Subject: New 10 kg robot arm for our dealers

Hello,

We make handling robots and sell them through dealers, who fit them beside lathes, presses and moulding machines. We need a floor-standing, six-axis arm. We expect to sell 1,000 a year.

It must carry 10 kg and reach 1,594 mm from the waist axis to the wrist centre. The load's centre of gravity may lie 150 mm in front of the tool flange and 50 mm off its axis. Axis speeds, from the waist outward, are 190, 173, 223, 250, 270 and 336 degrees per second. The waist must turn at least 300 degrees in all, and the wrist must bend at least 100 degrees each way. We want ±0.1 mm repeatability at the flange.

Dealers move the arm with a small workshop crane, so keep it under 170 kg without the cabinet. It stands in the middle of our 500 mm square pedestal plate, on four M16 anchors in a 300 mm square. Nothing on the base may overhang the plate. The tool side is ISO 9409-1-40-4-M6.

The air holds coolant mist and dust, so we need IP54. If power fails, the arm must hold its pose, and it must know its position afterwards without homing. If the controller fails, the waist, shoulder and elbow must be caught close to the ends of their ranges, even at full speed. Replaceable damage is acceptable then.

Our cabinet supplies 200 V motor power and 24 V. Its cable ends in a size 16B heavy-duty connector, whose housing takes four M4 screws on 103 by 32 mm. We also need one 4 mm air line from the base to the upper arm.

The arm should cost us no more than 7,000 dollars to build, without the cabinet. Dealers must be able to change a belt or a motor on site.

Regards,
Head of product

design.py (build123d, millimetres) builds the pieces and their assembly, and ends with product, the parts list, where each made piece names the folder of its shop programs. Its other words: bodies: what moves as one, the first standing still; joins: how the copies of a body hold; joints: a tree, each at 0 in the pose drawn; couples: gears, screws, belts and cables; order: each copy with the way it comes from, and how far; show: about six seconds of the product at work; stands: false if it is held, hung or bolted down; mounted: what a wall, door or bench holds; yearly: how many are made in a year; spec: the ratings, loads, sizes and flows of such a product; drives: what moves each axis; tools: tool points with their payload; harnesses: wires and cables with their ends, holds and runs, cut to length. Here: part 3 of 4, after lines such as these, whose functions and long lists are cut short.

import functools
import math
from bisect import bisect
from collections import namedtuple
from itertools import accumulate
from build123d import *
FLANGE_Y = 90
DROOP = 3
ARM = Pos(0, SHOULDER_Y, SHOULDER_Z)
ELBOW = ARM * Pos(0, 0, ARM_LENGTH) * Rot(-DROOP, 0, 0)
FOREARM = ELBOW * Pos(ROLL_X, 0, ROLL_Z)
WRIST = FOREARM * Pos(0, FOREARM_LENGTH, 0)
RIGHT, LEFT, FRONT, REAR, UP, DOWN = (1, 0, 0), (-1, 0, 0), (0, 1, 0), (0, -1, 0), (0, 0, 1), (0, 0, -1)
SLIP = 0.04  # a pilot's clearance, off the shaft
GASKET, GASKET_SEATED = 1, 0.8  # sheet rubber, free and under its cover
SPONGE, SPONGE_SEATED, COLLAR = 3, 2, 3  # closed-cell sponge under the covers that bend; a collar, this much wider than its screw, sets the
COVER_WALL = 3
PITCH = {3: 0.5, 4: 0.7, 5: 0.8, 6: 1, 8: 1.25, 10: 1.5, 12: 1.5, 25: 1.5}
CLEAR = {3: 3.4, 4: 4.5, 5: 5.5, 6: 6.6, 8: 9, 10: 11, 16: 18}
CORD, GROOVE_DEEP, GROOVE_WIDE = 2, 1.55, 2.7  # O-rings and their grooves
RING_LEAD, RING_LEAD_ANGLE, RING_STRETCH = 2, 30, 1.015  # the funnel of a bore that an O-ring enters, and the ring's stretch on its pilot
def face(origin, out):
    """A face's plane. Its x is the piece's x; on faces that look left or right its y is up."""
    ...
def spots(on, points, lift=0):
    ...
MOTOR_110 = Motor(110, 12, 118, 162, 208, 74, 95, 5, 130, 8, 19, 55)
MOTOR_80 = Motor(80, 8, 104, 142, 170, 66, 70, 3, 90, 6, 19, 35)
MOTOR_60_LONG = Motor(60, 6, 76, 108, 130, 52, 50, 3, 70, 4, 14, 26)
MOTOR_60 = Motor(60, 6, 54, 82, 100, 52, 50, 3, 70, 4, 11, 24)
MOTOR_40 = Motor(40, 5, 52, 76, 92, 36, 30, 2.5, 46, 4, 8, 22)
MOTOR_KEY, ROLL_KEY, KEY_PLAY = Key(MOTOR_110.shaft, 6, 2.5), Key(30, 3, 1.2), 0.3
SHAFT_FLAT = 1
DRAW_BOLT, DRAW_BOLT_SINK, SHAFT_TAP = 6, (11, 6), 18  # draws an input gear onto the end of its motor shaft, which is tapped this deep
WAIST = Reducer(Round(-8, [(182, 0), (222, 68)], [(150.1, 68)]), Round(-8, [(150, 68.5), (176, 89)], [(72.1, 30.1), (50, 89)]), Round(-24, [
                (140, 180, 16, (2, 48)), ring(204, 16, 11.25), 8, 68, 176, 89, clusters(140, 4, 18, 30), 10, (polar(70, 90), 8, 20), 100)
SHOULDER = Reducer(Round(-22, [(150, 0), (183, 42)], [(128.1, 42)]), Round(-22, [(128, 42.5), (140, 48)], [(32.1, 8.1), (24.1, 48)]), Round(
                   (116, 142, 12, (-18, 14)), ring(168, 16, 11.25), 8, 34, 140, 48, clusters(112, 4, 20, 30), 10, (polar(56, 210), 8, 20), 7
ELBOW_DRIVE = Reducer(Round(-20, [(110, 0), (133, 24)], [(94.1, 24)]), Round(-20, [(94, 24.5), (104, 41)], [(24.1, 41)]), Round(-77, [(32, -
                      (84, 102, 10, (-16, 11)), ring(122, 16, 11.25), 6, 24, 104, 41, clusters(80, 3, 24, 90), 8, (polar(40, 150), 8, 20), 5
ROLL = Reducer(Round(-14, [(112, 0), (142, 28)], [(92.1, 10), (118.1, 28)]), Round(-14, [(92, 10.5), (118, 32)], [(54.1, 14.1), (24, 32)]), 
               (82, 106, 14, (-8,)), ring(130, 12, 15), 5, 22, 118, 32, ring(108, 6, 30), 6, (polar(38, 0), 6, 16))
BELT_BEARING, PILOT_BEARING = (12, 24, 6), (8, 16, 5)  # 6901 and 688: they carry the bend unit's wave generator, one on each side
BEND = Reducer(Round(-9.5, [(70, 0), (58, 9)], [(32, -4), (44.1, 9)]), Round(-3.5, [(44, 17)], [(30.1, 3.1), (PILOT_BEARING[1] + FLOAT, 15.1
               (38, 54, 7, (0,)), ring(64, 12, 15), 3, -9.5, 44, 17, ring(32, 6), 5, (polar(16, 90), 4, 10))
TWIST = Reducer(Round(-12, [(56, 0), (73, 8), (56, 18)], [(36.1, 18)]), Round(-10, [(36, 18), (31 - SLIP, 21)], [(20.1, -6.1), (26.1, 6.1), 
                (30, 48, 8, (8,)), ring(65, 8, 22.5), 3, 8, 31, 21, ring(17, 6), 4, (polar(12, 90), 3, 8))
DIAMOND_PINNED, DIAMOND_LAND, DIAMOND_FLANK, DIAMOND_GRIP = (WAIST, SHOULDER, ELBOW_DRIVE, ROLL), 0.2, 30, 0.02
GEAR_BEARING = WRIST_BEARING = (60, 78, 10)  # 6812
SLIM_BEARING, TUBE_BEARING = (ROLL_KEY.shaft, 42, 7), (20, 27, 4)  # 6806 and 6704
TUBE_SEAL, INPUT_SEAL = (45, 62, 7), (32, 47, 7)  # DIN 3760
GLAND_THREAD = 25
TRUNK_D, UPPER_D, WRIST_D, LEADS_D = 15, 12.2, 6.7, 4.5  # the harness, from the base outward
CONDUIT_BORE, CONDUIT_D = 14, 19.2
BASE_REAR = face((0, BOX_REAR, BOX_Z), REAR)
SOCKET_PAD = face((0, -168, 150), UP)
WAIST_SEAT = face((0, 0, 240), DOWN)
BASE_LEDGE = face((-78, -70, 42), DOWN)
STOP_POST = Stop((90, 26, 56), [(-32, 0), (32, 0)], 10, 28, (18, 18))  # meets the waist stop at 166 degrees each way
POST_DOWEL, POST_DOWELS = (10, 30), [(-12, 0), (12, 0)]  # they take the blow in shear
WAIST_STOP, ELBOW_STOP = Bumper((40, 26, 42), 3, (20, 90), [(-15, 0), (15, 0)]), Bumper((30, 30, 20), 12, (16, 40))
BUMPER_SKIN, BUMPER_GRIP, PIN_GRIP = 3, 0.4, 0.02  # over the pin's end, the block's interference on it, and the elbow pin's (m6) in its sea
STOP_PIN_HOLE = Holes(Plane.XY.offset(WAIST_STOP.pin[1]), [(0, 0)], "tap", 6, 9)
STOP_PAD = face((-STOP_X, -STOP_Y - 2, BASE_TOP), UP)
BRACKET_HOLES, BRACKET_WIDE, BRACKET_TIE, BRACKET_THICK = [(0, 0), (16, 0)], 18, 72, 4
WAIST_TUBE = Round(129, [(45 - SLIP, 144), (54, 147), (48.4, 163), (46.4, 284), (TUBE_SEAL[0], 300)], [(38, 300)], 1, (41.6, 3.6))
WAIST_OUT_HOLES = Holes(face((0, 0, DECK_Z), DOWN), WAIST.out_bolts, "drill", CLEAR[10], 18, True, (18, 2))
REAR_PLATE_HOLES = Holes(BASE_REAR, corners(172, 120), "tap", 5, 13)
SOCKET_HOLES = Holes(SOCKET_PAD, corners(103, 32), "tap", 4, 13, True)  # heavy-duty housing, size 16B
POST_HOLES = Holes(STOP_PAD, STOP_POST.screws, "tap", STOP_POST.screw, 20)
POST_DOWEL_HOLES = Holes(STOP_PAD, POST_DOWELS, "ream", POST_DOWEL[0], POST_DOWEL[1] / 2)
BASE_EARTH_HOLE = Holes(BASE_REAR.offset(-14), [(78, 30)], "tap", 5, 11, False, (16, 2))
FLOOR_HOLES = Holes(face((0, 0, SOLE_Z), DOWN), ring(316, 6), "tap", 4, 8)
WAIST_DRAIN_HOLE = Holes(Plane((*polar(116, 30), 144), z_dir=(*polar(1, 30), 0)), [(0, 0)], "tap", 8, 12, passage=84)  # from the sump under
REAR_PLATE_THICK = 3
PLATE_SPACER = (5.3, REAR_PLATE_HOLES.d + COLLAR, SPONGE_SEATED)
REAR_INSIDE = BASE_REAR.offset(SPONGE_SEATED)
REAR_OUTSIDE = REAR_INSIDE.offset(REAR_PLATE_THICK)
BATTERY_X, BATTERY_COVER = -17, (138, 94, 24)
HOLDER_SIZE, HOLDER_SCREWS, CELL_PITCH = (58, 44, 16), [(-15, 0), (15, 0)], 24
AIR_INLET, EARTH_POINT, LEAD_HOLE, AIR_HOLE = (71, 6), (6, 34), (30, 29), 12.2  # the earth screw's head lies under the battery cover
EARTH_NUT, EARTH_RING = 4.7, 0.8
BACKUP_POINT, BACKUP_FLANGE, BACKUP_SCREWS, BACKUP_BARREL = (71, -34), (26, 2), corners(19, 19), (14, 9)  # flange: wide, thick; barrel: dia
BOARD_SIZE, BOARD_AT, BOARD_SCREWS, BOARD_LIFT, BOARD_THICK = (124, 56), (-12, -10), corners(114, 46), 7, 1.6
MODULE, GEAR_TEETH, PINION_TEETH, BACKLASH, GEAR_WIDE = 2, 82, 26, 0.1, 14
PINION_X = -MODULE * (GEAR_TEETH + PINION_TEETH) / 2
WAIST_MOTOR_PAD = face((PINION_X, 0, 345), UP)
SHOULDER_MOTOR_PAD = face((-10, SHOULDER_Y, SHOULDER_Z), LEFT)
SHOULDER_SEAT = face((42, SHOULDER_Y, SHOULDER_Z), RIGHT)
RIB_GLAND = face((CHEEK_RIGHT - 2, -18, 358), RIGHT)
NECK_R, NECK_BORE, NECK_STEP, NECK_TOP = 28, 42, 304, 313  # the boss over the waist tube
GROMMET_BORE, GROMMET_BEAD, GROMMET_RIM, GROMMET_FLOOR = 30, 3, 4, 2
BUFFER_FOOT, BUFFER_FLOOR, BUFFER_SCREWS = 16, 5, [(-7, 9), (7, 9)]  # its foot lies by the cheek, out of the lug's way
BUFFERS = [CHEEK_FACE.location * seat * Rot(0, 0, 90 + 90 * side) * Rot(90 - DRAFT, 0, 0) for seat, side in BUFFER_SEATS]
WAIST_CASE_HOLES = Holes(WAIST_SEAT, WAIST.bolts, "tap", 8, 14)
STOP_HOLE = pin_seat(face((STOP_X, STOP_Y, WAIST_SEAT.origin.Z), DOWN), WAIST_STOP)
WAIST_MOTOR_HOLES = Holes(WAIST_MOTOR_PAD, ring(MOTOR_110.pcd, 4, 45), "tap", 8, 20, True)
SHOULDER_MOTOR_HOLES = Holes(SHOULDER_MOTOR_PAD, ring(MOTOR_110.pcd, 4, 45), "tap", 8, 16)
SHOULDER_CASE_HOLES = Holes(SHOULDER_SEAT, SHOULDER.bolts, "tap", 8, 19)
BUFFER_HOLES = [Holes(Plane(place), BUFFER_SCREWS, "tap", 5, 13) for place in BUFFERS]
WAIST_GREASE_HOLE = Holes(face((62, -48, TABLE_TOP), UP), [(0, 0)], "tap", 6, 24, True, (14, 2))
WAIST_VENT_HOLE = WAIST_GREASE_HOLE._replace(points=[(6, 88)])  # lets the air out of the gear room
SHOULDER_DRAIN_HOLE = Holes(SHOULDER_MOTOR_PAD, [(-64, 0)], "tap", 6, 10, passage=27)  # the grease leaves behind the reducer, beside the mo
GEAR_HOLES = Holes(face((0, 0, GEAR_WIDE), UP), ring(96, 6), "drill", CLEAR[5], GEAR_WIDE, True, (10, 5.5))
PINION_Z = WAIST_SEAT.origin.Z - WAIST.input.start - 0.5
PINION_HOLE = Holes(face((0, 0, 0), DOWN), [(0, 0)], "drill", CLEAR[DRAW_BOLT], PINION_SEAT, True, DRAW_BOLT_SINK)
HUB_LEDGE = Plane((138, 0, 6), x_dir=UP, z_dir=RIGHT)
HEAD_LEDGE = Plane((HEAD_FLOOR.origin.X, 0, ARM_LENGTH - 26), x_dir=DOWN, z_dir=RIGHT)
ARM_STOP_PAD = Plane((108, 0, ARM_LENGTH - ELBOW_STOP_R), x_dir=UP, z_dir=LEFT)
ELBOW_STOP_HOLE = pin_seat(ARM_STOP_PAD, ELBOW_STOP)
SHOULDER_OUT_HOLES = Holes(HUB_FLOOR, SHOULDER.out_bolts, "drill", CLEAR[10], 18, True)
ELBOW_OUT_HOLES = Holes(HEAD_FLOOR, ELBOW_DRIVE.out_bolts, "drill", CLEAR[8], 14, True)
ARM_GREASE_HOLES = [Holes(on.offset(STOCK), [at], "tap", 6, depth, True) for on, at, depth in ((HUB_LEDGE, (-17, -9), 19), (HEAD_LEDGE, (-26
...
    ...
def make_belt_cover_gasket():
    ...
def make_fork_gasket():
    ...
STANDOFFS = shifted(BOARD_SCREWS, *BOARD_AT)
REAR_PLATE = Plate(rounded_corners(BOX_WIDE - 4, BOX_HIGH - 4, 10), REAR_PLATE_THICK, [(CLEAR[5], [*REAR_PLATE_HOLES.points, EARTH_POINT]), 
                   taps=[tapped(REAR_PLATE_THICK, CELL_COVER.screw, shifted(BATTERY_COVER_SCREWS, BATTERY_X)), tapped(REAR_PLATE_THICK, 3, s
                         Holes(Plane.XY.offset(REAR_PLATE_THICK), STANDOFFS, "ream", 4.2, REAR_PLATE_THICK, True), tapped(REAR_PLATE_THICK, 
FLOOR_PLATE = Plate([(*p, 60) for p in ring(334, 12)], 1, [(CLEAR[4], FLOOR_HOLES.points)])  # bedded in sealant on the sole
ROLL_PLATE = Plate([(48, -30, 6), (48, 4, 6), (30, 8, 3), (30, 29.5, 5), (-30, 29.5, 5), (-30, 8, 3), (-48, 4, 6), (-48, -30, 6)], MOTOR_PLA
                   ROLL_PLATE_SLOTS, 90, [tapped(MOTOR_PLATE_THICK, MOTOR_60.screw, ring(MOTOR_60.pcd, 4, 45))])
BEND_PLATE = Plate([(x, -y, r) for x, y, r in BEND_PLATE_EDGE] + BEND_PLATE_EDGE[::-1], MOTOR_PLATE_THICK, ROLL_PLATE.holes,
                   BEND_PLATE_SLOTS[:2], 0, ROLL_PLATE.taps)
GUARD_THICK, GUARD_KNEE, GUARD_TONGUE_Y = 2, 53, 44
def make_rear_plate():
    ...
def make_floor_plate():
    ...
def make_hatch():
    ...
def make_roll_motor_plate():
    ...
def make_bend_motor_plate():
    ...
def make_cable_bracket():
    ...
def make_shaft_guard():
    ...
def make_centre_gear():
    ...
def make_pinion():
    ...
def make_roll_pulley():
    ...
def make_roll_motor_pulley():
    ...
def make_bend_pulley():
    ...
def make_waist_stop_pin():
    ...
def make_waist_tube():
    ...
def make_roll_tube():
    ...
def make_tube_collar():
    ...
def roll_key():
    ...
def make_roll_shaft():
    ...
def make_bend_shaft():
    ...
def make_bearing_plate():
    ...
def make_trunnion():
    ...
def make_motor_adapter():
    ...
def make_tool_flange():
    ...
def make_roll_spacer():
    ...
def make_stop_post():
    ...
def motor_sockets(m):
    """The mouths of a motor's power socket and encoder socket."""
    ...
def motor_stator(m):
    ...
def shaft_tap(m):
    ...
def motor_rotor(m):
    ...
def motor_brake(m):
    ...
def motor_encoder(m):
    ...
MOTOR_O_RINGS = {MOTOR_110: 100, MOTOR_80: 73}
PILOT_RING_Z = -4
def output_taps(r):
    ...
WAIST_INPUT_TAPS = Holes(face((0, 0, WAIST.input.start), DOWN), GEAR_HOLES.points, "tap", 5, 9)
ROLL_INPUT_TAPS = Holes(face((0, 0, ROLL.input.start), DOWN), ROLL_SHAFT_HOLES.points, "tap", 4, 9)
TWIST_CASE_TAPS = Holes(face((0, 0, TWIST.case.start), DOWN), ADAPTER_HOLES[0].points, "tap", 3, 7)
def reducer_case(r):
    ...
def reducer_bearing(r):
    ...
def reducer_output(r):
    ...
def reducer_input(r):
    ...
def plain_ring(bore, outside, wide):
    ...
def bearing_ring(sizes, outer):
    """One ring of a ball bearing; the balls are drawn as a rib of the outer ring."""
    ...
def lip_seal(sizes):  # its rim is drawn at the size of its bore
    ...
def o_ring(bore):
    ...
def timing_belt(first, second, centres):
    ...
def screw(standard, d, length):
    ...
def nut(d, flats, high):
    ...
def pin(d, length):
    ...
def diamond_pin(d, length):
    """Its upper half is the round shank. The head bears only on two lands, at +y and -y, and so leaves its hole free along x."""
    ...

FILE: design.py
def fitting(thread, thread_long, flats, hex_high, nose, long, bore):
    """A gland, air coupling or grease nipple: a thread below z = 0, then a hexagon and a round nose."""
    with BuildPart() as piece:
        turned([(0, -thread_long), (thread / 2, -thread_long), (thread / 2, 0), (nose / 2, 0), (nose / 2, long, nose / 8), (0, long)])
        extrude(hexagon(Plane.XY, flats), hex_high)
        rod(Plane.XY, bore, -thread_long, long, Mode.SUBTRACT)
    return piece.part


def gland(bore):
    return fitting(GLAND_THREAD, 10, 32, 7, 31, 30, bore)


PLUG_KNEE, PLUG_TAIL = 19, 26


def motor_plug():
    with BuildPart() as plug:
        turned([(10, -7), (13, -7), (13, 6), (11, 6), (11, PLUG_KNEE + 11, 7), (0, PLUG_KNEE + 11), (0, 0), (10, 0)])
        rod(face((0, 0, PLUG_KNEE), RIGHT), 17, 0, PLUG_TAIL)
    return plug.part


def base_socket():
    with BuildPart() as housing:
        extrude(oblong(Plane.XY, 113, 43, 4), 4)
        extrude(oblong(Plane.XY, 92, 39, 4), 29)
        extrude(oblong(Plane.XY, 78, 30, 3), 18, mode=Mode.SUBTRACT)
        extrude(discs(Plane.XY, CLEAR[4], SOCKET_HOLES.points), 4, mode=Mode.SUBTRACT)
    return housing.part


def socket_hood():  # the cable to the cabinet and its entry are left out
    with BuildPart() as hood:
        extrude(oblong(Plane.XY.offset(9), 106, 45, 5), 64)
        fillet(hood.faces().sort_by(Axis.Z)[-1].edges(), 4)
        extrude(oblong(Plane.XY.offset(9), 5, 48, 1), 56)
        extrude(oblong(Plane.XY, 92, 39, 4), 29, mode=Mode.SUBTRACT)
        extrude(oblong(Plane.XY, 86, 35, 4), 69, mode=Mode.SUBTRACT)
    return hood.part


def backup_socket():
    (wide, thick), (d, deep) = BACKUP_FLANGE, BACKUP_BARREL
    with BuildPart() as socket:
        turned([(0, -deep), (d / 2, -deep), (d / 2, 12), (d / 2 - 1.5, 12), (d / 2 - 1.5, 4), (0, 4)])
        extrude(oblong(Plane.XY, wide, wide, 3), thick)
        extrude(discs(Plane.XY, CLEAR[3], BACKUP_SCREWS), thick, mode=Mode.SUBTRACT)
    return socket.part


CELL_D, CELL_LONG, CELL_Z = 14.3, 50.3, 9.2


def cell_holder():  # without its spring contacts
    long, wide, high = HOLDER_SIZE
    with BuildPart() as holder:
        extrude(oblong(Plane.XY, long, wide, 2), CELL_Z + 2.5)
        for y in (-CELL_PITCH / 2, CELL_PITCH / 2):
            rod(face((0, y, CELL_Z), RIGHT), CELL_D, -CELL_LONG / 2, CELL_LONG / 2, Mode.SUBTRACT)
        extrude(oblong(Plane.XY.offset(2), CELL_LONG, 7.4), high, mode=Mode.SUBTRACT)
        extrude(discs(Plane.XY, CLEAR[3], HOLDER_SCREWS), 2, mode=Mode.SUBTRACT)
    return holder.part


def grommet():
    with BuildPart() as piece:
        r = AIR_HOLE / 2
        turned([(r - 1.2, -1.5), (r + 1.5, -1.5), (r + 1.5, 0), (r, 0), (r, REAR_PLATE_THICK), (r + 1.5, REAR_PLATE_THICK), (r + 1.5, REAR_PLATE_THICK + 1.5), (r - 1.2, REAR_PLATE_THICK + 1.5)])
    return piece.part


SADDLE_FLOOR, SADDLE_HIGH = 2, 5.5


def tie_mount():
    """A saddle: the bundle lies along x, over the screw."""
    with BuildPart() as mount:
        extrude(oblong(Plane.XY, 9, 13, 2), SADDLE_HIGH)
        extrude(oblong(Plane.XY.offset(SADDLE_FLOOR), 9, 8.4), SADDLE_HIGH, mode=Mode.SUBTRACT)
        extrude(oblong(Plane.XY.offset(SADDLE_FLOOR), 4, 13), 2, mode=Mode.SUBTRACT)
        rod(Plane.XY, CLEAR[4], 0, SADDLE_FLOOR, Mode.SUBTRACT)
    return mount.part


def edge_bush(hole):
    r = hole / 2
    with BuildPart() as bush:
        turned([(r - 1, -6), (r - 0.4, -6), (r + 0.04, -5), (r + 0.04, 0), (r + 1.7, 0), (r + 0.7, 2), (r - 1, 2, 1.2)])
    return bush.part


def make_encoder_board():
    with BuildPart() as board:
        extrude(oblong(Plane.XY, *BOARD_SIZE), BOARD_THICK)
        extrude(discs(Plane.XY, 3.2, BOARD_SCREWS), BOARD_THICK, mode=Mode.SUBTRACT)
    return board.part


# ================================================================ Places
FLIP = Rot(180, 0, 0)
WAIST_AT, SHOULDER_AT = WAIST_SEAT.location, SHOULDER_SEAT.location
ELBOW_AT, ROLL_AT = ELBOW * ELBOW_SEAT.location, ELBOW * ROLL_SEAT.location
BEND_AT, TWIST_AT = FOREARM * BEND_SEAT.location, WRIST * TWIST_SEAT.location
ADAPTER_AT = TWIST_AT * Pos(0, 0, TWIST.case.start - ADAPTER.outside[0][1])
FLANGE_AT = WRIST * face((0, FLANGE_Y, 0), FRONT).location
ROLL_PLATE_AT, BEND_PLATE_AT = ELBOW * ROLL_MOTOR_PAD.location, FOREARM * BEND_MOTOR_PAD.location
GEAR_AT = WAIST_AT * WAIST_INPUT_TAPS.on.location
PINION_TURN = 180 / PINION_TEETH
PINION_AT = Pos(PINION_X, 0, PINION_Z) * Rot(0, 0, PINION_TURN)
ROLL_SHAFT_AT = FOREARM * face((0, ROLL_SHAFT_REAR, 0), FRONT).location * Rot(0, 0, -90)
COLLAR_AT = FOREARM * ROOT_HOLES.on.location
ROLL_TUBE_AT = COLLAR_AT * Pos(0, 0, TUBE_COLLAR.inside[0][1])
EDGE_BUSHES = [ROLL_TUBE_AT * Pos(0, 0, ROLL_TUBE[2]), COLLAR_AT * Pos(0, 0, TUBE_COLLAR.start) * FLIP]
TRUNNION_AT = WRIST * WRIST_RIGHT.location
ROLL_PULLEY_AT = ELBOW * BULKHEAD.offset(9).location * Rot(0, 0, 90)
ROLL_MOTOR_PULLEY_AT = ROLL_PULLEY_AT * Pos(ROLL_CENTRES, 0, PULLEY_WIDE) * FLIP
BEND_PULLEY_AT = FOREARM * BELT_FLOOR.offset(13.5 + PULLEY_WIDE).location * Rot(0, 0, 180) * FLIP
BEND_MOTOR_PULLEY_AT = BEND_PULLEY_AT * Pos(-BEND_CENTRES, 0, PULLEY_WIDE) * FLIP
BOARD_PLACE = face(REAR_INSIDE.from_local_coords((*BOARD_AT, -BOARD_LIFT)), FRONT).location
BATTERY_AT = REAR_OUTSIDE.location * Pos(BATTERY_X, 0)
ON_GASKET, ON_SPONGE = Pos(0, 0, GASKET_SEATED), Pos(0, 0, SPONGE_SEATED)
HATCH_AT = ELBOW * HATCH_FACE.location * ON_GASKET
BRACKETS = BASE_BRACKET_AT, HUB_BRACKET_AT, HEAD_BRACKET_AT = [BASE_LEDGE.location, ARM * HUB_LEDGE.location, ARM * HEAD_LEDGE.location]
GUARD_AT = ELBOW * GUARD_HOLES.on.location
POTTING_AT = Pos(0, 0, NECK_STEP - GROMMET_BEAD + GROMMET_FLOOR)
POTTING_HIGH = NECK_TOP + GROMMET_RIM - POTTING_AT.position.Z
STOP_PIN_AT = STOP_HOLE.on.offset(-STOP_HOLE.depth).location
GLANDS = [RIB_GLAND.location, ELBOW * ELBOW_GLAND.location]
SPLIT_GLAND_AT = ELBOW * spots(BULKHEAD, SPLIT_GLAND_HOLE.points, -SPLIT_GLAND_HOLE.sink[1])[0]
AIR_FITTINGS = [REAR_OUTSIDE.location * Pos(*AIR_INLET), HATCH_AT * Pos(*AIR_OUTLET, HATCH_THICK)]
NIPPLES = [WAIST_GREASE_HOLE.on.offset(-2).location, *(ARM * spots(h.on, h.points)[0] for h in ARM_GREASE_HOLES)]
GEAR_BEARING_AT = WAIST_AT * Pos(0, 0, -51)
BELT_BEARING_AT, PILOT_BEARING_AT = BEND_AT * Pos(0, 0, BEARING_PLATE.inside[0][1]), BEND_AT * Pos(0, 0, BEND_SHAFT.outside[-2][1])
SLIM_BEARING_AT, WRIST_BEARING_AT = ELBOW * BULKHEAD.offset(-SLIM_BEARING[2]).location, FOREARM * WRIST_BEARING_FACE.offset(-WRIST_BEARING[2]).location
TIE_MOUNTS = [*(FOREARM * place * Rot(0, 0, turn) for place, turn in zip(spots(WIRE_FLOOR, TIE_MOUNT_HOLES.points), (40, 20))),
              TRUNNION_AT * spots(LEAD_TIE_HOLE.on, LEAD_TIE_HOLE.points)[0] * Rot(0, 0, LEAD_TIE_ANGLE - 90)]
BASE_EARTH_AT = spots(BASE_EARTH_HOLE.on, BASE_EARTH_HOLE.points, -BASE_EARTH_HOLE.sink[1])[0]
ARM_EARTH_AT = ARM * spots(HUB_LEDGE, ARM_EARTH_HOLE.points)[0]
ELBOW_EARTHS = [ELBOW * place for place in spots(ELBOW_MOTOR_PAD, ELBOW_EARTH_HOLES.points)]
FOREARM_EARTHS = [FOREARM * place for place in spots(WIRE_FLOOR, FOREARM_EARTH_HOLES.points, -FOREARM_EARTH_HOLES.sink[1])]
WRIST_EARTH_AT = TRUNNION_AT * spots(WRIST_EARTH_HOLE.on, WRIST_EARTH_HOLE.points)[0]
EARTH_AT = REAR_INSIDE.location * Pos(*EARTH_POINT)
BACKUP_AT = REAR_OUTSIDE.location * Pos(*BACKUP_POINT)

# Each axis: its motor and reducer with their places, how far the rotor stands turned in the motor, and what they are sold as.
Drive = namedtuple("Drive", "motor motor_at rotor_turn reducer at motor_name motor_grams reducer_name reducer_grams")
SERVO = "AC servo motor {} frame 200 V {}, with 24 V brake and 17-bit absolute encoder"
DRIVES = {
    "Waist": Drive(MOTOR_110, WAIST_MOTOR_PAD.location * FLIP, -PINION_TURN, WAIST, WAIST_AT, SERVO.format(110, "1.8 kW 6 Nm"), 7600, "hollow cycloidal reducer RV-50C 32.54:1", 14600),
    "Shoulder": Drive(MOTOR_110, SHOULDER_MOTOR_PAD.location * FLIP, 180, SHOULDER, SHOULDER_AT, SERVO.format(110, "1.8 kW 6 Nm"), 7600, "cycloidal reducer RV-60N 121:1", 8900),
    "Elbow": Drive(MOTOR_80, ELBOW * ELBOW_MOTOR_PAD.location * Rot(0, 180, 0), 0, ELBOW_DRIVE, ELBOW_AT, SERVO.format(80, "750 W 2.4 Nm"), 3400, "cycloidal reducer RV-25N 108:1", 3800),
    "Roll": Drive(MOTOR_60_LONG, ROLL_PLATE_AT * Rot(0, 0, 90), 0, ROLL, ROLL_AT, SERVO.format(60, "400 W 1.27 Nm"), 1700, "hollow strain wave reducer size 32 50:1", 3100),
    "Bend": Drive(MOTOR_60, BEND_PLATE_AT, 180, BEND, BEND_AT, SERVO.format(60, "200 W 0.64 Nm"), 1200, "flat strain wave reducer size 20 100:1, 28 Nm rated, 57 Nm peak", 650),
    "Twist": Drive(MOTOR_40, ADAPTER_AT * Rot(0, 0, -90), 90, TWIST, TWIST_AT, SERVO.format(40, "100 W 0.32 Nm"), 620, "strain wave reducer size 14 80:1", 560)}
PLUG_TURNS = {"Waist": (-90, -52), "Shoulder": (-90, -60)}  # the way that each plug's cable leaves
PLUGS = [DRIVES[axis].motor_at * mouth.location * Rot(0, 0, turn) for axis, turns in PLUG_TURNS.items() for mouth, turn in zip(motor_sockets(MOTOR_110), turns)]


def motor_part(axis, build):
    d = DRIVES[axis]
    return d.motor_at * Rot(0, 0, d.rotor_turn if build is motor_rotor else 0) * build(d.motor)


def output_place(axis):
    return DRIVES[axis].at * Rot(0, 0, DROOP if axis == "Elbow" else 0)


def reducer_part(axis, build):
    return (output_place(axis) if build is reducer_output else DRIVES[axis].at) * build(DRIVES[axis].reducer)


def main_bearings(axis):
    d = DRIVES[axis]
    return [d.at * Pos(0, 0, z) * reducer_bearing(d.reducer) for z in d.reducer.bearing[3]]


def over(frame, holes, lift):
    """The places of screws whose heads lie lift above the face of these holes."""
    return [frame * place for place in spots(holes.on, holes.points, lift)]


HERE = Location()
CAP, BUTTON, GRUB, SUNK = "ISO4762", "ISO7380", "ISO4026", "ISO10642"
# Cap screws are of class 12.9. Screws in drives and stops go in with thread locker, plugs, nipples and the screws through the rear plate with thread sealant.
SCREWS = {  # standard, thread, length, places
    "Waist case screw": (CAP, 8, 80, over(HERE, WAIST_CASE_HOLES, WAIST.grip)),
    "Waist output screw": (CAP, 10, 30, over(HERE, WAIST_OUT_HOLES, -2)),
    "Waist motor screw": (CAP, 8, 25, over(HERE, WAIST_MOTOR_HOLES, MOTOR_110.flange)),
    "Gear screw": (CAP, 5, 16, over(GEAR_AT, GEAR_HOLES, -5.5)),
    "Pinion screw": (CAP, DRAW_BOLT, 35, over(PINION_AT, PINION_HOLE, -DRAW_BOLT_SINK[1])),
    "Post screw": (CAP, 10, 45, over(HERE, POST_HOLES, STOP_POST.grip)),
    "Stop screw": (BUTTON, 6, 10, over(STOP_PIN_AT, STOP_PIN_HOLE, BUMPER_SKIN)),
    "Shoulder case screw": (CAP, 8, 50, over(HERE, SHOULDER_CASE_HOLES, SHOULDER.grip)),
    "Shoulder output screw": (CAP, 10, 35, over(ARM, SHOULDER_OUT_HOLES, 0)),
    "Shoulder motor screw": (CAP, 8, 25, over(HERE, SHOULDER_MOTOR_HOLES, MOTOR_110.flange)),
    **{f"{axis} gear screw": (CAP, DRAW_BOLT, length, [DRIVES[axis].at * Pos(0, 0, DRIVES[axis].reducer.input.outside[-1][1] - DRAW_BOLT_SINK[1])])
       for axis, length in (("Shoulder", 50), ("Elbow", 90))},  # sealant under the head keeps the grease out of the gear's bore
    "Vent plug": (BUTTON, 6, 8, over(HERE, WAIST_VENT_HOLE, -2)),
    "Grease plug": (BUTTON, 6, 8, over(HERE, SHOULDER_DRAIN_HOLE, 0) + over(ELBOW, ELBOW_DRAIN_HOLE, -2)),
    "Drain plug": (GRUB, 8, 8, over(HERE, WAIST_DRAIN_HOLE, -1)),
    "Guard screw": (BUTTON, 5, 10, over(ELBOW, GUARD_HOLES, GUARD_THICK)),
    "Buffer screw": (BUTTON, 5, 16, [place for holes in BUFFER_HOLES for place in over(HERE, holes, BUFFER_FLOOR)]),
    "Bracket screw": (CAP, 5, 10, [place * Pos(x, y, BRACKET_THICK) for place in BRACKETS for x, y in BRACKET_HOLES]),
    "Elbow case screw": (CAP, 6, 35, over(ELBOW, ELBOW_CASE_HOLES, ELBOW_DRIVE.grip)),
    "Elbow output screw": (CAP, 8, 25, over(ARM, ELBOW_OUT_HOLES, 0)),
    "Elbow motor screw": (CAP, 6, 20, over(ELBOW, ELBOW_MOTOR_HOLES, MOTOR_80.flange)),
    "Roll case screw": (CAP, 5, 35, over(ELBOW, ROLL_CASE_HOLES, ROLL.grip)),
    "Roll output screw": (CAP, 6, 25, [FOREARM * place for place in spots(ROOT_SEATS, ROLL.out_bolts, ROOT_WASHER[2])]),
    "Roll shaft screw": (CAP, 4, 12, [place * FLIP for place in over(ROLL_SHAFT_AT, ROLL_SHAFT_HOLES, -ROLL_SHAFT_HOLES.depth)]),
    "Roll motor screw": (CAP, 4, 10, [place * FLIP for place in over(ROLL_PLATE_AT, ROLL_PLATE.taps[0], -MOTOR_PLATE_THICK - MOTOR_60.flange)]),
    "Roll plate screw": (CAP, 4, 12, over(ELBOW, ROLL_PLATE_HOLES, MOTOR_PLATE_THICK)),
    "Pulley set screw": (GRUB, 4, 6, [place * face((sizes.bore / 2 - flat + 6, 0, PULLEY_WIDE / 2), RIGHT).location for place, sizes, flat in (
        (ROLL_PULLEY_AT, ROLL_PULLEY, -ROLL_KEY.proud), (ROLL_MOTOR_PULLEY_AT, ROLL_MOTOR_PULLEY, SHAFT_FLAT), (BEND_PULLEY_AT, BEND_PULLEY, SHAFT_FLAT), (BEND_MOTOR_PULLEY_AT, BEND_PULLEY, SHAFT_FLAT))]),
    "Bend case screw": (SUNK, 3, 20, over(FOREARM, BEND_CASE_HOLES, -BEARING_PLATE.start)),
    "Bend output screw": (CAP, 5, 12, over(WRIST, BEND_OUT_HOLES, -BEND_OUT_HOLES.sink[1])),
    "Bend motor screw": (CAP, 4, 10, [place * FLIP for place in over(BEND_PLATE_AT, BEND_PLATE.taps[0], -MOTOR_PLATE_THICK - MOTOR_60.flange)]),
    "Bend plate screw": (CAP, 4, 12, over(FOREARM, BEND_PLATE_HOLES, MOTOR_PLATE_THICK)),
    "Trunnion screw": (BUTTON, 4, 20, over(WRIST, TRUNNION_HOLES, TRUNNION_LONG)),
    "Tie mount screw": (BUTTON, 4, 8, [place * Pos(0, 0, SADDLE_FLOOR) for place in TIE_MOUNTS]),
    "Twist case screw": (CAP, 3, 16, over(WRIST, TWIST_CASE_HOLES, TWIST.grip)),
    "Twist output screw": (CAP, 4, 12, over(FLANGE_AT, TWIST_OUT_HOLES, -TWIST_OUT_HOLES.sink[1])),
    "Twist motor screw": (CAP, 4, 10, over(ADAPTER_AT, ADAPTER_HOLES[1], MOTOR_40.flange)),
    "Adapter screw": (CAP, 3, 12, over(ADAPTER_AT, ADAPTER_HOLES[0], 0)),
    "Fork cover screw": (CAP, 3, 8, [place for holes in FORK_COVER_HOLES for place in over(FOREARM, holes, GASKET_SEATED + FORK_COVER_WALL)]),
    "Cap screw": (CAP, 4, 12, over(ELBOW, CAP_HOLES, SPONGE_SEATED + COVER_WALL)),
    "Belt cover screw": (CAP, 4, 12, over(ELBOW, BELT_COVER_HOLES, SPONGE_SEATED + COVER_WALL)),
    "Test port screw": (BUTTON, 6, 8, over(ELBOW, TEST_PORT, -1)),
    "Side plug": (GRUB, 6, 6, over(ELBOW, SIDE_PORT, -1)),
    "Hatch screw": (BUTTON, 4, 8, over(ELBOW, HATCH_HOLES, GASKET_SEATED + HATCH_THICK)),
    "Floor screw": (BUTTON, 4, 6, over(HERE, FLOOR_HOLES, FLOOR_PLATE.thick)),
    "Base earth screw": (BUTTON, 5, 8, [BASE_EARTH_AT * Pos(0, 0, EARTH_RING)]),
    "Arm earth screw": (BUTTON, 5, 8, [ARM_EARTH_AT * Pos(0, 0, EARTH_RING)]),
    **{f"{link} earth screw": (BUTTON, 4, 8, [place * Pos(0, 0, EARTH_RING) for place in places]) for link, places in (("Elbow", ELBOW_EARTHS), ("Forearm", FOREARM_EARTHS), ("Wrist", [WRIST_EARTH_AT]))},
    "Socket screw": (CAP, 4, 12, over(HERE, SOCKET_HOLES, 4)),
    "Rear plate screw": (BUTTON, 5, 16, over(HERE, REAR_PLATE_HOLES, SPONGE_SEATED + REAR_PLATE_THICK)),
    "Battery cover screw": (CAP, 3, 8, over(REAR_INSIDE.location, REAR_PLATE.taps[0], SPONGE_SEATED + CELL_COVER.wall)),
    "Holder screw": (BUTTON, 3, 6, over(REAR_INSIDE.location, REAR_PLATE.taps[1], 2)),
    "Backup socket screw": (BUTTON, 3, 6, over(REAR_INSIDE.location, REAR_PLATE.taps[3], BACKUP_FLANGE[1])),
    "Board screw": (BUTTON, 3, 6, [BOARD_PLACE * Pos(x, y, BOARD_THICK) for x, y in BOARD_SCREWS]),
    "Earth screw": (BUTTON, 5, 16, [EARTH_AT * Pos(0, 0, REAR_PLATE_THICK)])}

O_RINGS = {}  # bore as fitted, place
for axis in ("Waist", "Shoulder", "Elbow"):
    drive, sunk = DRIVES[axis], CORD / 2 - GROOVE_DEEP
    O_RINGS[f"{axis} motor O-ring"] = MOTOR_O_RINGS[drive.motor], drive.motor_at * Pos(0, 0, sunk)
    O_RINGS[f"{axis} output O-ring"] = drive.reducer.o_ring, drive.at * Pos(0, 0, drive.reducer.out + sunk)
    O_RINGS[f"{axis} case O-ring"] = round(drive.reducer.case.outside[0][0] - 2 * GROOVE_DEEP), drive.at * Pos(0, 0, PILOT_RING_Z)


def dowel(axis):
    """A diamond pin is pressed in with its lands square to the radius: the pilot centres the link, and the pin only clocks it."""
    r = DRIVES[axis].reducer
    (x, y), d, long = r.dowel
    place = output_place(axis) * Pos(x, y, r.out - long / 2)
    return place * Rot(0, 0, math.degrees(math.atan2(y, x))) * diamond_pin(d, long) if r in DIAMOND_PINNED else place * pin(d, long)


def stop_pin(frame, seat, sizes):
    return frame * seat.on.offset(-seat.depth).location * pin(sizes.pin[0] + PIN_GRIP, sizes.pin[1])


def screws(name):
    return [place * screw(*SCREWS[name][:3]) for place in SCREWS[name][3]]


def seal_ring(name):
    return O_RINGS[name][1] * o_ring(O_RINGS[name][0])


def copies(places, piece):
    return [place * piece for place in places]


if __name__ == "__main__":
    assembly = Compound(children=[
        HERE * make_base(),  # Base-1
        HERE * make_turntable(),  # Turntable-1
        ARM * make_lower_arm(),  # Lower arm-1
        ELBOW * make_elbow_housing(),  # Elbow housing-1
        FOREARM * make_forearm(),  # Forearm-1
        WRIST * make_wrist_body(),  # Wrist body-1
        FLANGE_AT * make_tool_flange(),  # Tool flange-1
        ELBOW * CAP_FACE.location * ON_SPONGE * make_elbow_cap(),  # Elbow cap-1
        ELBOW * BELT_COVER_FACE.location * ON_SPONGE * make_belt_cover(),  # Belt cover-1
        *copies([FOREARM * on.location * ON_GASKET for on in FORK_SIDES], make_fork_cover()),  # Fork cover
        BATTERY_AT * ON_SPONGE * make_battery_cover(),  # Battery cover-1
        REAR_INSIDE.location * make_rear_plate(),  # Rear plate-1

        HATCH_AT * make_hatch(),  # Hatch-1
        FLOOR_HOLES.on.location * make_floor_plate(),  # Floor plate-1
        BASE_REAR.location * make_rear_gasket(),  # Rear gasket-1
        *copies(spots(BASE_REAR, REAR_PLATE_HOLES.points), plain_ring(*PLATE_SPACER)),  # Plate spacer
        BATTERY_AT * make_battery_gasket(),  # Battery gasket-1
        ELBOW * HATCH_FACE.location * make_hatch_gasket(),  # Hatch gasket-1
        ELBOW * CAP_FACE.location * make_cap_gasket(),  # Cap gasket-1
        ELBOW * BELT_COVER_FACE.location * make_belt_cover_gasket(),  # Belt cover gasket-1
        *copies([FOREARM * on.location for on in FORK_SIDES], make_fork_gasket()),  # Fork gasket
        Pos(0, 0, NECK_STEP) * make_waist_grommet(),  # Waist grommet-1
        POTTING_AT * plain_ring(TRUNK_D, GROMMET_BORE, POTTING_HIGH),  # Waist potting-1
        STOP_HOLE.on.location * make_waist_stop(),  # Waist stop-1
        STOP_PIN_AT * make_waist_stop_pin(),  # Waist stop pin-1
        stop_pin(ARM, ELBOW_STOP_HOLE, ELBOW_STOP),  # Elbow stop pin-1
        STOP_PAD.location * make_stop_post(),  # Stop post-1
        *copies(spots(STOP_PAD, POST_DOWELS, -POST_DOWEL_HOLES.depth), pin(*POST_DOWEL)),  # Post dowel
        ARM * ARM_STOP_PAD.location * make_elbow_stop(),  # Elbow stop-1
        *copies(BUFFERS, make_buffer()),  # Buffer
        HERE * make_waist_tube(),  # Waist tube-1
        GEAR_AT * make_centre_gear(),  # Centre gear-1
        PINION_AT * make_pinion(),  # Pinion-1
        ROLL_SHAFT_AT * make_roll_shaft(),  # Roll shaft-1
        ROLL_SHAFT_AT * roll_key(),  # Roll key-1
        ELBOW * BULKHEAD.location * make_roll_spacer(),  # Roll spacer-1
        ROLL_TUBE_AT * make_roll_tube(),  # Roll tube-1
        COLLAR_AT * make_tube_collar(),  # Tube collar-1
        *copies(EDGE_BUSHES, edge_bush(ROLL_TUBE[0])),  # Edge bush
        Pos(0, 0, WAIST_TUBE.start) * FLIP * edge_bush(WAIST_TUBE.inside[0][0]),  # Waist bush-1
        ROLL_PLATE_AT * make_roll_motor_plate(),  # Roll motor plate-1
        ROLL_PULLEY_AT * make_roll_pulley(),  # Roll pulley-1
        ROLL_MOTOR_PULLEY_AT * make_roll_motor_pulley(),  # Roll motor pulley-1
        BEND_PLATE_AT * make_bend_motor_plate(),  # Bend motor plate-1
        *copies([BEND_PULLEY_AT, BEND_MOTOR_PULLEY_AT], make_bend_pulley()),  # Bend pulley
        TRUNNION_AT * make_trunnion(),  # Trunnion-1
        BEND_AT * make_bend_shaft(),  # Bend shaft-1
        BEND_AT * make_bearing_plate(),  # Bearing plate-1
        ADAPTER_AT * make_motor_adapter(),  # Motor adapter-1
        *copies(BRACKETS, make_cable_bracket()),  # Cable bracket
        GUARD_AT * make_shaft_guard(),  # Shaft guard-1
        BOARD_PLACE * make_encoder_board(),  # Encoder board-1
        motor_part("Waist", motor_stator),  # Waist stator-1
        motor_part("Waist", motor_rotor),  # Waist rotor-1
        motor_part("Waist", motor_brake),  # Waist brake-1
        motor_part("Waist", motor_encoder),  # Waist encoder-1
        reducer_part("Waist", reducer_case),  # Waist reducer case-1
        reducer_part("Waist", reducer_output),  # Waist reducer output-1
        reducer_part("Waist", reducer_input),  # Waist reducer input-1
        *main_bearings("Waist"),  # Waist main bearing
        motor_part("Shoulder", motor_stator),  # Shoulder stator-1
        motor_part("Shoulder", motor_rotor),  # Shoulder rotor-1
        motor_part("Shoulder", motor_brake),  # Shoulder brake-1
        motor_part("Shoulder", motor_encoder),  # Shoulder encoder-1
        reducer_part("Shoulder", reducer_case),  # Shoulder reducer case-1
        reducer_part("Shoulder", reducer_output),  # Shoulder reducer output-1
        reducer_part("Shoulder", reducer_input),  # Shoulder reducer input-1
        *main_bearings("Shoulder"),  # Shoulder main bearing
        motor_part("Elbow", motor_stator),  # Elbow stator-1
        motor_part("Elbow", motor_rotor),  # Elbow rotor-1
        motor_part("Elbow", motor_brake),  # Elbow brake-1
        motor_part("Elbow", motor_encoder),  # Elbow encoder-1
        reducer_part("Elbow", reducer_case),  # Elbow reducer case-1
        reducer_part("Elbow", reducer_output),  # Elbow reducer output-1
        reducer_part("Elbow", reducer_input),  # Elbow reducer input-1
        *main_bearings("Elbow"),  # Elbow main bearing
        motor_part("Roll", motor_stator),  # Roll stator-1
        motor_part("Roll", motor_rotor),  # Roll rotor-1
        motor_part("Roll", motor_brake),  # Roll brake-1
        motor_part("Roll", motor_encoder),  # Roll encoder-1
        reducer_part("Roll", reducer_case),  # Roll reducer case-1
        reducer_part("Roll", reducer_output),  # Roll reducer output-1
        reducer_part("Roll", reducer_input),  # Roll reducer input-1
        *main_bearings("Roll"),  # Roll main bearing
        motor_part("Bend", motor_stator),  # Bend stator-1
        motor_part("Bend", motor_rotor),  # Bend rotor-1
        motor_part("Bend", motor_brake),  # Bend brake-1
        motor_part("Bend", motor_encoder),  # Bend encoder-1
        reducer_part("Bend", reducer_case),  # Bend reducer case-1
        reducer_part("Bend", reducer_output),  # Bend reducer output-1
        reducer_part("Bend", reducer_input),  # Bend reducer input-1
        *main_bearings("Bend"),  # Bend main bearing
        motor_part("Twist", motor_stator),  # Twist stator-1
        motor_part("Twist", motor_rotor),  # Twist rotor-1
        motor_part("Twist", motor_brake),  # Twist brake-1
        motor_part("Twist", motor_encoder),  # Twist encoder-1
        reducer_part("Twist", reducer_case),  # Twist reducer case-1
        reducer_part("Twist", reducer_output),  # Twist reducer output-1
        reducer_part("Twist", reducer_input),  # Twist reducer input-1
        *main_bearings("Twist"),  # Twist main bearing
        ROLL_PULLEY_AT * Pos(0, 0, 0.5) * timing_belt(ROLL_PULLEY, ROLL_MOTOR_PULLEY, ROLL_CENTRES),  # Roll belt-1
        BEND_PULLEY_AT * Pos(-BEND_CENTRES, 0, 0.5) * timing_belt(BEND_PULLEY, BEND_PULLEY, BEND_CENTRES),  # Bend belt-1
        GEAR_BEARING_AT * bearing_ring(GEAR_BEARING, False),  # Gear bearing inner-1
        GEAR_BEARING_AT * bearing_ring(GEAR_BEARING, True),  # Gear bearing outer-1
        SLIM_BEARING_AT * bearing_ring(SLIM_BEARING, False),  # Slim bearing inner-1
        SLIM_BEARING_AT * bearing_ring(SLIM_BEARING, True),  # Slim bearing outer-1
        ROLL_SHAFT_AT * bearing_ring(TUBE_BEARING, False),  # Tube bearing inner-1
        ROLL_SHAFT_AT * bearing_ring(TUBE_BEARING, True),  # Tube bearing outer-1
        WRIST_BEARING_AT * bearing_ring(WRIST_BEARING, False),  # Wrist bearing inner-1
        WRIST_BEARING_AT * bearing_ring(WRIST_BEARING, True),  # Wrist bearing outer-1
        BELT_BEARING_AT * bearing_ring(BELT_BEARING, False),  # Belt bearing inner-1
        BELT_BEARING_AT * bearing_ring(BELT_BEARING, True),  # Belt bearing outer-1
        PILOT_BEARING_AT * bearing_ring(PILOT_BEARING, False),  # Pilot bearing inner-1
        PILOT_BEARING_AT * bearing_ring(PILOT_BEARING, True),  # Pilot bearing outer-1
        WAIST_AT * Pos(0, 0, -59) * lip_seal(TUBE_SEAL),  # Tube seal-1
        *copies([SHOULDER_AT * Pos(0, 0, -36), ELBOW_AT * Pos(0, 0, -68)], lip_seal(INPUT_SEAL)),  # Input seal
        seal_ring("Waist motor O-ring"),  # Waist motor O-ring-1
        seal_ring("Waist case O-ring"),  # Waist case O-ring-1
        seal_ring("Waist output O-ring"),  # Waist output O-ring-1
        seal_ring("Shoulder motor O-ring"),  # Shoulder motor O-ring-1
        seal_ring("Shoulder case O-ring"),  # Shoulder case O-ring-1
        seal_ring("Shoulder output O-ring"),  # Shoulder output O-ring-1
        seal_ring("Elbow motor O-ring"),  # Elbow motor O-ring-1
        seal_ring("Elbow case O-ring"),  # Elbow case O-ring-1
        seal_ring("Elbow output O-ring"),  # Elbow output O-ring-1
        *[dowel(axis) for axis in ("Waist", "Shoulder", "Elbow")],  # Dowel
        dowel("Roll"),  # Roll dowel-1
        *copies([FOREARM * place for place in spots(ROOT_SEATS, ROLL.out_bolts)], plain_ring(*ROOT_WASHER)),  # Root washer
        dowel("Bend"),  # Bend dowel-1
        dowel("Twist"),  # Twist dowel-1
        *copies(NIPPLES, fitting(6, 6, 8, 4, 6.5, 11, 2)),  # Grease nipple
        GLANDS[0] * gland(CONDUIT_D),  # Gland-1
        GLANDS[1] * gland(UPPER_D),  # Elbow gland-1
        SPLIT_GLAND_AT * fitting(GLAND_THREAD, 9, 30, 6, 29, 16, WRIST_D),  # Split gland-1
        *copies(AIR_FITTINGS, fitting(12, 14, 17, 4, 13, 9, 4)),  # Air coupling
        *copies([REAR_INSIDE.location * Pos(*AIR_INLET) * FLIP, HATCH_AT * Pos(*AIR_OUTLET) * FLIP], nut(12, 18, 6)),  # Coupling nut
        *copies([EARTH_AT * FLIP * Pos(0, 0, z) for z in (0, EARTH_NUT + EARTH_RING)], nut(5, 8, EARTH_NUT)),  # Earth nut
        *copies(PLUGS, motor_plug()),  # Motor plug
        SOCKET_PAD.location * base_socket(),  # Base socket-1
        SOCKET_PAD.location * socket_hood(),  # Socket hood-1
        BACKUP_AT * backup_socket(),  # Backup socket-1
        BATTERY_AT * cell_holder(),  # Cell holder-1
        *copies([BATTERY_AT * face((-CELL_LONG / 2, y, CELL_Z), RIGHT).location for y in (-CELL_PITCH / 2, CELL_PITCH / 2)], pin(CELL_D, CELL_LONG)),  # Cell
        REAR_INSIDE.location * Pos(*LEAD_HOLE) * grommet(),  # Grommet-1
        *copies([place * FLIP for place in spots(REAR_OUTSIDE, STANDOFFS)], plain_ring(3, 4.2, REAR_PLATE_THICK + BOARD_LIFT)),  # Standoff
        *copies(TIE_MOUNTS, tie_mount()),  # Tie mount
        *screws("Waist case screw"),  # Waist case screw
        *screws("Waist output screw"),  # Waist output screw
        *screws("Waist motor screw"),  # Waist motor screw
        *screws("Gear screw"),  # Gear screw
        *screws("Pinion screw"),  # Pinion screw
        *screws("Drain plug"),  # Drain plug
        *screws("Post screw"),  # Post screw
        *screws("Guard screw"),  # Guard screw
        *screws("Shoulder case screw"),  # Shoulder case screw
        *screws("Shoulder output screw"),  # Shoulder output screw
        *screws("Shoulder motor screw"),  # Shoulder motor screw
        *screws("Vent plug"),  # Vent plug
        *screws("Grease plug"),  # Grease plug
        *screws("Buffer screw"),  # Buffer screw
        *screws("Bracket screw"),  # Bracket screw
        *screws("Elbow case screw"),  # Elbow case screw
        *screws("Elbow output screw"),  # Elbow output screw
        *screws("Elbow motor screw"),  # Elbow motor screw
        *screws("Roll case screw"),  # Roll case screw
        *screws("Roll output screw"),  # Roll output screw
        *screws("Roll shaft screw"),  # Roll shaft screw
        *screws("Roll motor screw"),  # Roll motor screw
        *screws("Roll plate screw"),  # Roll plate screw
        *screws("Pulley set screw"),  # Pulley set screw
        *screws("Bend case screw"),  # Bend case screw
        *screws("Bend output screw"),  # Bend output screw
        *screws("Bend motor screw"),  # Bend motor screw
        *screws("Bend plate screw"),  # Bend plate screw
        *screws("Trunnion screw"),  # Trunnion screw
        *screws("Tie mount screw"),  # Tie mount screw
        *screws("Twist case screw"),  # Twist case screw
        *screws("Twist output screw"),  # Twist output screw
        *screws("Twist motor screw"),  # Twist motor screw
        *screws("Adapter screw"),  # Adapter screw
        *screws("Fork cover screw"),  # Fork cover screw
        *screws("Cap screw"),  # Cap screw
        *screws("Belt cover screw"),  # Belt cover screw
        *screws("Test port screw"),  # Test port screw
        *screws("Side plug"),  # Side plug
        *screws("Hatch screw"),  # Hatch screw
        *screws("Floor screw"),  # Floor screw
        *screws("Base earth screw"),  # Base earth screw
        *screws("Arm earth screw"),  # Arm earth screw
        *screws("Socket screw"),  # Socket screw
        *screws("Rear plate screw"),  # Rear plate screw
        *screws("Battery cover screw"),  # Battery cover screw
        *screws("Holder screw"),  # Holder screw
        *screws("Board screw"),  # Board screw
        *screws("Earth screw"),  # Earth screw
        *screws("Elbow earth screw"),  # Elbow earth screw
        *screws("Forearm earth screw"),  # Forearm earth screw
        *screws("Wrist earth screw"),  # Wrist earth screw
        *screws("Shoulder gear screw"),  # Shoulder gear screw
        *screws("Elbow gear screw"),  # Elbow gear screw
        *screws("Stop screw"),  # Stop screw
        *screws("Backup socket screw"),  # Backup socket screw
    ])


# ================================================================ The product
RED, BLACK, BRIGHT = "#d8100f paint", "#26272a paint", "steel"
CONNECTOR = "heavy-duty modular connector 16B, 250 V: 8 contacts of 40 A, 28 of 10 A, 30 screened signal contacts, leading earth"


def made(material, finish, *names):
    return {name: {"folder": name.lower().replace(" ", "_"), "material": material, "finish": finish} for name in names}


def female(holes):
    return [{"male": False, "d": holes.d, "pitch": PITCH[holes.d], "from": list(holes.on.from_local_coords((x, y, 0))), "to": list(holes.on.from_local_coords((x, y, -holes.depth)))} for x, y in holes.points]


def male(d, pitch, long):
    return [{"male": True, "d": d, "pitch": pitch, "from": [0, 0, 0], "to": [0, 0, -long]}]


def bulk(sizes):
    """A Round's volume, by which a bought unit's mass is shared among its parts."""
    swept = lambda steps: sum(d * d * (z - z0) for (d, z), z0 in zip(steps, [sizes.start] + [z for _, z in steps]))
    return math.pi / 4 * (swept(sizes.outside) - swept(sizes.inside))


def unit(name, material, finish, grams, **more):
    return {"bought": name, "material": material, "finish": finish, "grams": round(grams, 1), **more}


pieces = {
    **made("ductile iron", BLACK, "Base"), **made("ductile iron", RED, "Turntable", "Lower arm"),
    **made("aluminium A356", RED, "Elbow housing", "Forearm", "Wrist body"),
    **made("ABS", "#1c1c1e plastic", "Elbow cap", "Belt cover", "Battery cover"), **made("aluminium A380", BLACK, "Fork cover"), **made("TPU", "#d9bd2c plastic", "Buffer", "Waist stop", "Elbow stop"),
    **made("mild steel S235", BLACK, "Rear plate"), **made("mild steel S235", RED, "Hatch"), **made("TPU", "black plastic", "Waist grommet"),
    **made("mild steel S235", "zinc steel", "Roll motor plate", "Bend motor plate", "Floor plate", "Shaft guard"), **made("structural steel S355", "zinc steel", "Cable bracket"),
    **made("rubber EPDM", "black rubber", "Hatch gasket", "Fork gasket"),
    **made("foam", "black rubber", "Rear gasket", "Battery gasket", "Cap gasket", "Belt cover gasket"),  # closed-cell EPDM, about 50 kPa when squeezed by a third
    "Plate spacer": unit("spacer ring {}x{}x{}".format(*PLATE_SPACER), "steel", "zinc steel", 0.4),
    **made("steel C45", "blackened steel", "Tool flange", "Waist tube", "Roll shaft", "Bend shaft", "Trunnion"),
    **made("alloy steel 42CrMo4", "blackened steel", "Stop post", "Waist stop pin"), **made("alloy steel 42CrMo4", BRIGHT, "Centre gear", "Pinion"),  # the gears' teeth are induction hardened
    **made("aluminium 6061-T6", "aluminium", "Roll pulley", "Roll motor pulley", "Bend pulley", "Motor adapter", "Roll tube", "Tube collar", "Roll spacer", "Bearing plate"), **made("FR4", "green", "Encoder board"),
    "Roll belt": unit("timing belt HTD 270-5M-9", "rubber", "black rubber", 10), "Bend belt": unit("timing belt HTD 310-5M-9", "rubber", "black rubber", 11),
    "Gear bearing inner": unit("ball bearing 6812 60x78x10", "steel", BRIGHT, 40), "Gear bearing outer": unit("ball bearing 6812 60x78x10", "steel", BRIGHT, 65),
    "Slim bearing inner": unit("ball bearing 6806-2RS 30x42x7", "steel", BRIGHT, 10), "Slim bearing outer": unit("ball bearing 6806-2RS 30x42x7", "steel", BRIGHT, 16),
    "Tube seal": unit("lip seal DIN 3760 45x62x7 NBR", "rubber NBR", "black rubber", 16), "Input seal": unit("lip seal DIN 3760 32x47x7 FKM", "rubber FKM", "black rubber", 12),
    "Tube bearing inner": unit("ball bearing 6704-2RS 20x27x4", "steel", BRIGHT, 2), "Tube bearing outer": unit("ball bearing 6704-2RS 20x27x4", "steel", BRIGHT, 4),
    "Wrist bearing inner": unit("ball bearing 6812-2RS 60x78x10", "steel", BRIGHT, 40), "Wrist bearing outer": unit("ball bearing 6812-2RS 60x78x10", "steel", BRIGHT, 65),
    "Belt bearing inner": unit("ball bearing 6901-2RS 12x24x6", "steel", BRIGHT, 4), "Belt bearing outer": unit("ball bearing 6901-2RS 12x24x6", "steel", BRIGHT, 7),
    "Pilot bearing inner": unit("ball bearing 688-2RS 8x16x5", "steel", BRIGHT, 1.4), "Pilot bearing outer": unit("ball bearing 688-2RS 8x16x5", "steel", BRIGHT, 2.6),
    **{name: unit("diamond dowel pin {}x{}, hardened and ground, shank p6, head {:g}".format(*r.dowel[1:], r.dowel[1] - SLIP), "steel", BRIGHT, grams) for name, r, grams in (("Dowel", WAIST, 6.3), ("Roll dowel", ROLL, 2.8))},
    **{name: {"bought": "ISO2338 {}x{}".format(*r.dowel[1:])} for name, r in (("Bend dowel", BEND), ("Twist dowel", TWIST))},
    "Post dowel": {"bought": "ISO2338 {}x{}".format(*POST_DOWEL)}, "Elbow stop pin": unit("hardened dowel pin ISO 8734 {}x{}".format(*ELBOW_STOP.pin), "steel", BRIGHT, 63),
    "Roll key": unit(f"parallel key DIN 6885 A {ROLL_KEY.wide}x{ROLL_KEY.wide}x{ROLL_KEY_LONG}", "steel", BRIGHT, 0.7),
    "Root washer": unit("hardened washer {}x{}x{}, 300 HV".format(*ROOT_WASHER), "steel", "zinc steel", 2.4),
    "Waist bush": unit("nylon edge bushing for a 38 mm hole", "PA6", "black plastic", 1.5),
    "Edge bush": unit("nylon edge bushing for a 16 mm hole", "PA6", "black plastic", 1), "Waist potting": unit("two-part polyurethane potting resin, thixotropic, 70 Shore A", "resin", "black plastic", 9.6),
    "Grease nipple": unit("grease nipple DIN 71412 M6", "steel", "zinc steel", 4, threads=male(6, 1, 6)),
    "Gland": unit("split conduit gland M25x1.5, IP66, nickel-plated brass", "brass", "nickel", 70, threads=male(GLAND_THREAD, 1.5, 10)),
    "Elbow gland": unit("split cable gland M25x1.5 for 11 to 14 mm, IP66, nickel-plated brass", "brass", "nickel", 70, threads=male(GLAND_THREAD, 1.5, 10)),
    "Split gland": unit("split cable gland M25x1.5, polyamide", "PA6", "black plastic", 14, threads=male(GLAND_THREAD, 1.5, 9)),  # its hole passes the plugs, for a new roll belt
    "Air coupling": unit("push-in bulkhead union for 4 mm hose", "brass", "nickel", 16, threads=male(12, 1, 14)),
    "Coupling nut": {"bought": "ISO4035 M12x1"}, "Earth nut": {"bought": "ISO4032 M5"}, "Standoff": {"bought": f"STANDOFF M3x{REAR_PLATE_THICK + BOARD_LIFT}"},  # self-clinching, drawn without its head
    "Motor plug": unit("angled circular servo plug, 7 poles, 20 A 500 V", "zinc", BLACK, 60, threads=[{"male": False, "d": 20, "pitch": 1, "from": [0, 0, -7], "to": [0, 0, 0]}]),
    "Base socket": unit(CONNECTOR, "aluminium", BLACK, 260), "Socket hood": unit(CONNECTOR, "aluminium", BLACK, 300),
    "Backup socket": unit("circular flange socket, shell 14, 2 poles, IP67, with its panel seal", "aluminium", "#2f5a40 paint", 10),
    "Cell holder": unit("holder for two AA cells, with leads", "PP", "black plastic", 14), "Cell": unit("lithium primary cell ER14505 3.6 V", "steel", "#6a3d9a plastic", 18),
    "Grommet": unit("rubber grommet for a 12 mm hole", "rubber", "black rubber", 1), "Tie mount": unit("screw-on cable tie mount", "PA6", "white plastic", 1),
    **{name: {"bought": f"{standard} M{d}x{length}", "finish": "zinc steel"} for name, (standard, d, length, _) in SCREWS.items()},
    **{name: {"bought": f"ORING {round(bore / RING_STRETCH) if 'case' in name else bore}x{CORD}"} for name, (bore, _) in O_RINGS.items()}}
for axis, drive in DRIVES.items():
    for part, share in (("stator", 0.58), ("rotor", 0.2), ("brake", 0.18), ("encoder", 0.04)):
        pieces[f"{axis} {part}"] = unit(drive.motor_name, "steel", BRIGHT if part == "rotor" else BLACK, share * drive.motor_grams)
    sizes = [bulk(part) for part in drive.reducer[:3]]
    shares = [0.9 * size / sum(sizes) for size in sizes] + [0.1 / len(drive.reducer.bearing[3])]
    for part, share in zip(("reducer case", "reducer output", "reducer input", "main bearing"), shares):
        pieces[f"{axis} {part}"] = unit(drive.reducer_name, "steel", "blackened steel" if axis in ("Roll", "Twist") else BRIGHT, share * drive.reducer_grams)
    pieces[f"{axis} reducer output"]["threads"] = female(output_taps(drive.reducer))
    if drive.motor.shaft == MOTOR_KEY.shaft:
        pieces[f"{axis} rotor"]["threads"] = female(shaft_tap(drive.motor))
    if drive.motor is MOTOR_110:
        for part, mouth in zip(("brake", "encoder"), motor_sockets(MOTOR_110)):
            pieces[f"{axis} {part}"]["threads"] = [{"male": True, "d": 20, "pitch": 1, "from": list(mouth.offset(-8).origin), "to": list(mouth.origin)}]
for name, taps in (("Waist reducer input", WAIST_INPUT_TAPS), ("Roll reducer input", ROLL_INPUT_TAPS), ("Twist reducer case", TWIST_CASE_TAPS)):
    pieces[name]["threads"] = female(taps)


def some(name, *numbers):
    return [f"{name}-{k}" for k in numbers]


def each(*names):
    """All copies of these screws, and the one copy of any other piece."""
    return [copy for name in names for copy in some(name, *range(1, len(SCREWS[name][3]) + 1 if name in SCREWS else 2))]


def motor_case(axis):
    return each(f"{axis} stator", f"{axis} brake", f"{axis} encoder")


def reducer_shell(axis):
    return each(f"{axis} reducer case") + some(f"{axis} main bearing", *range(1, len(DRIVES[axis].reducer.bearing[3]) + 1))


def carried(axis):
    """All of a drive that stands still on the link which carries its motor."""
    rings = [name for name in (f"{axis} motor O-ring", f"{axis} case O-ring") if name in O_RINGS]
    return motor_case(axis) + reducer_shell(axis) + each(f"{axis} case screw", f"{axis} motor screw", *rings)


def driven(axis):
    return each(f"{axis} reducer output", f"{axis} output screw", *[name for name in [f"{axis} output O-ring"] if name in O_RINGS])


ROOT_WASHERS = some("Root washer", *range(1, len(ROLL.out_bolts) + 1))
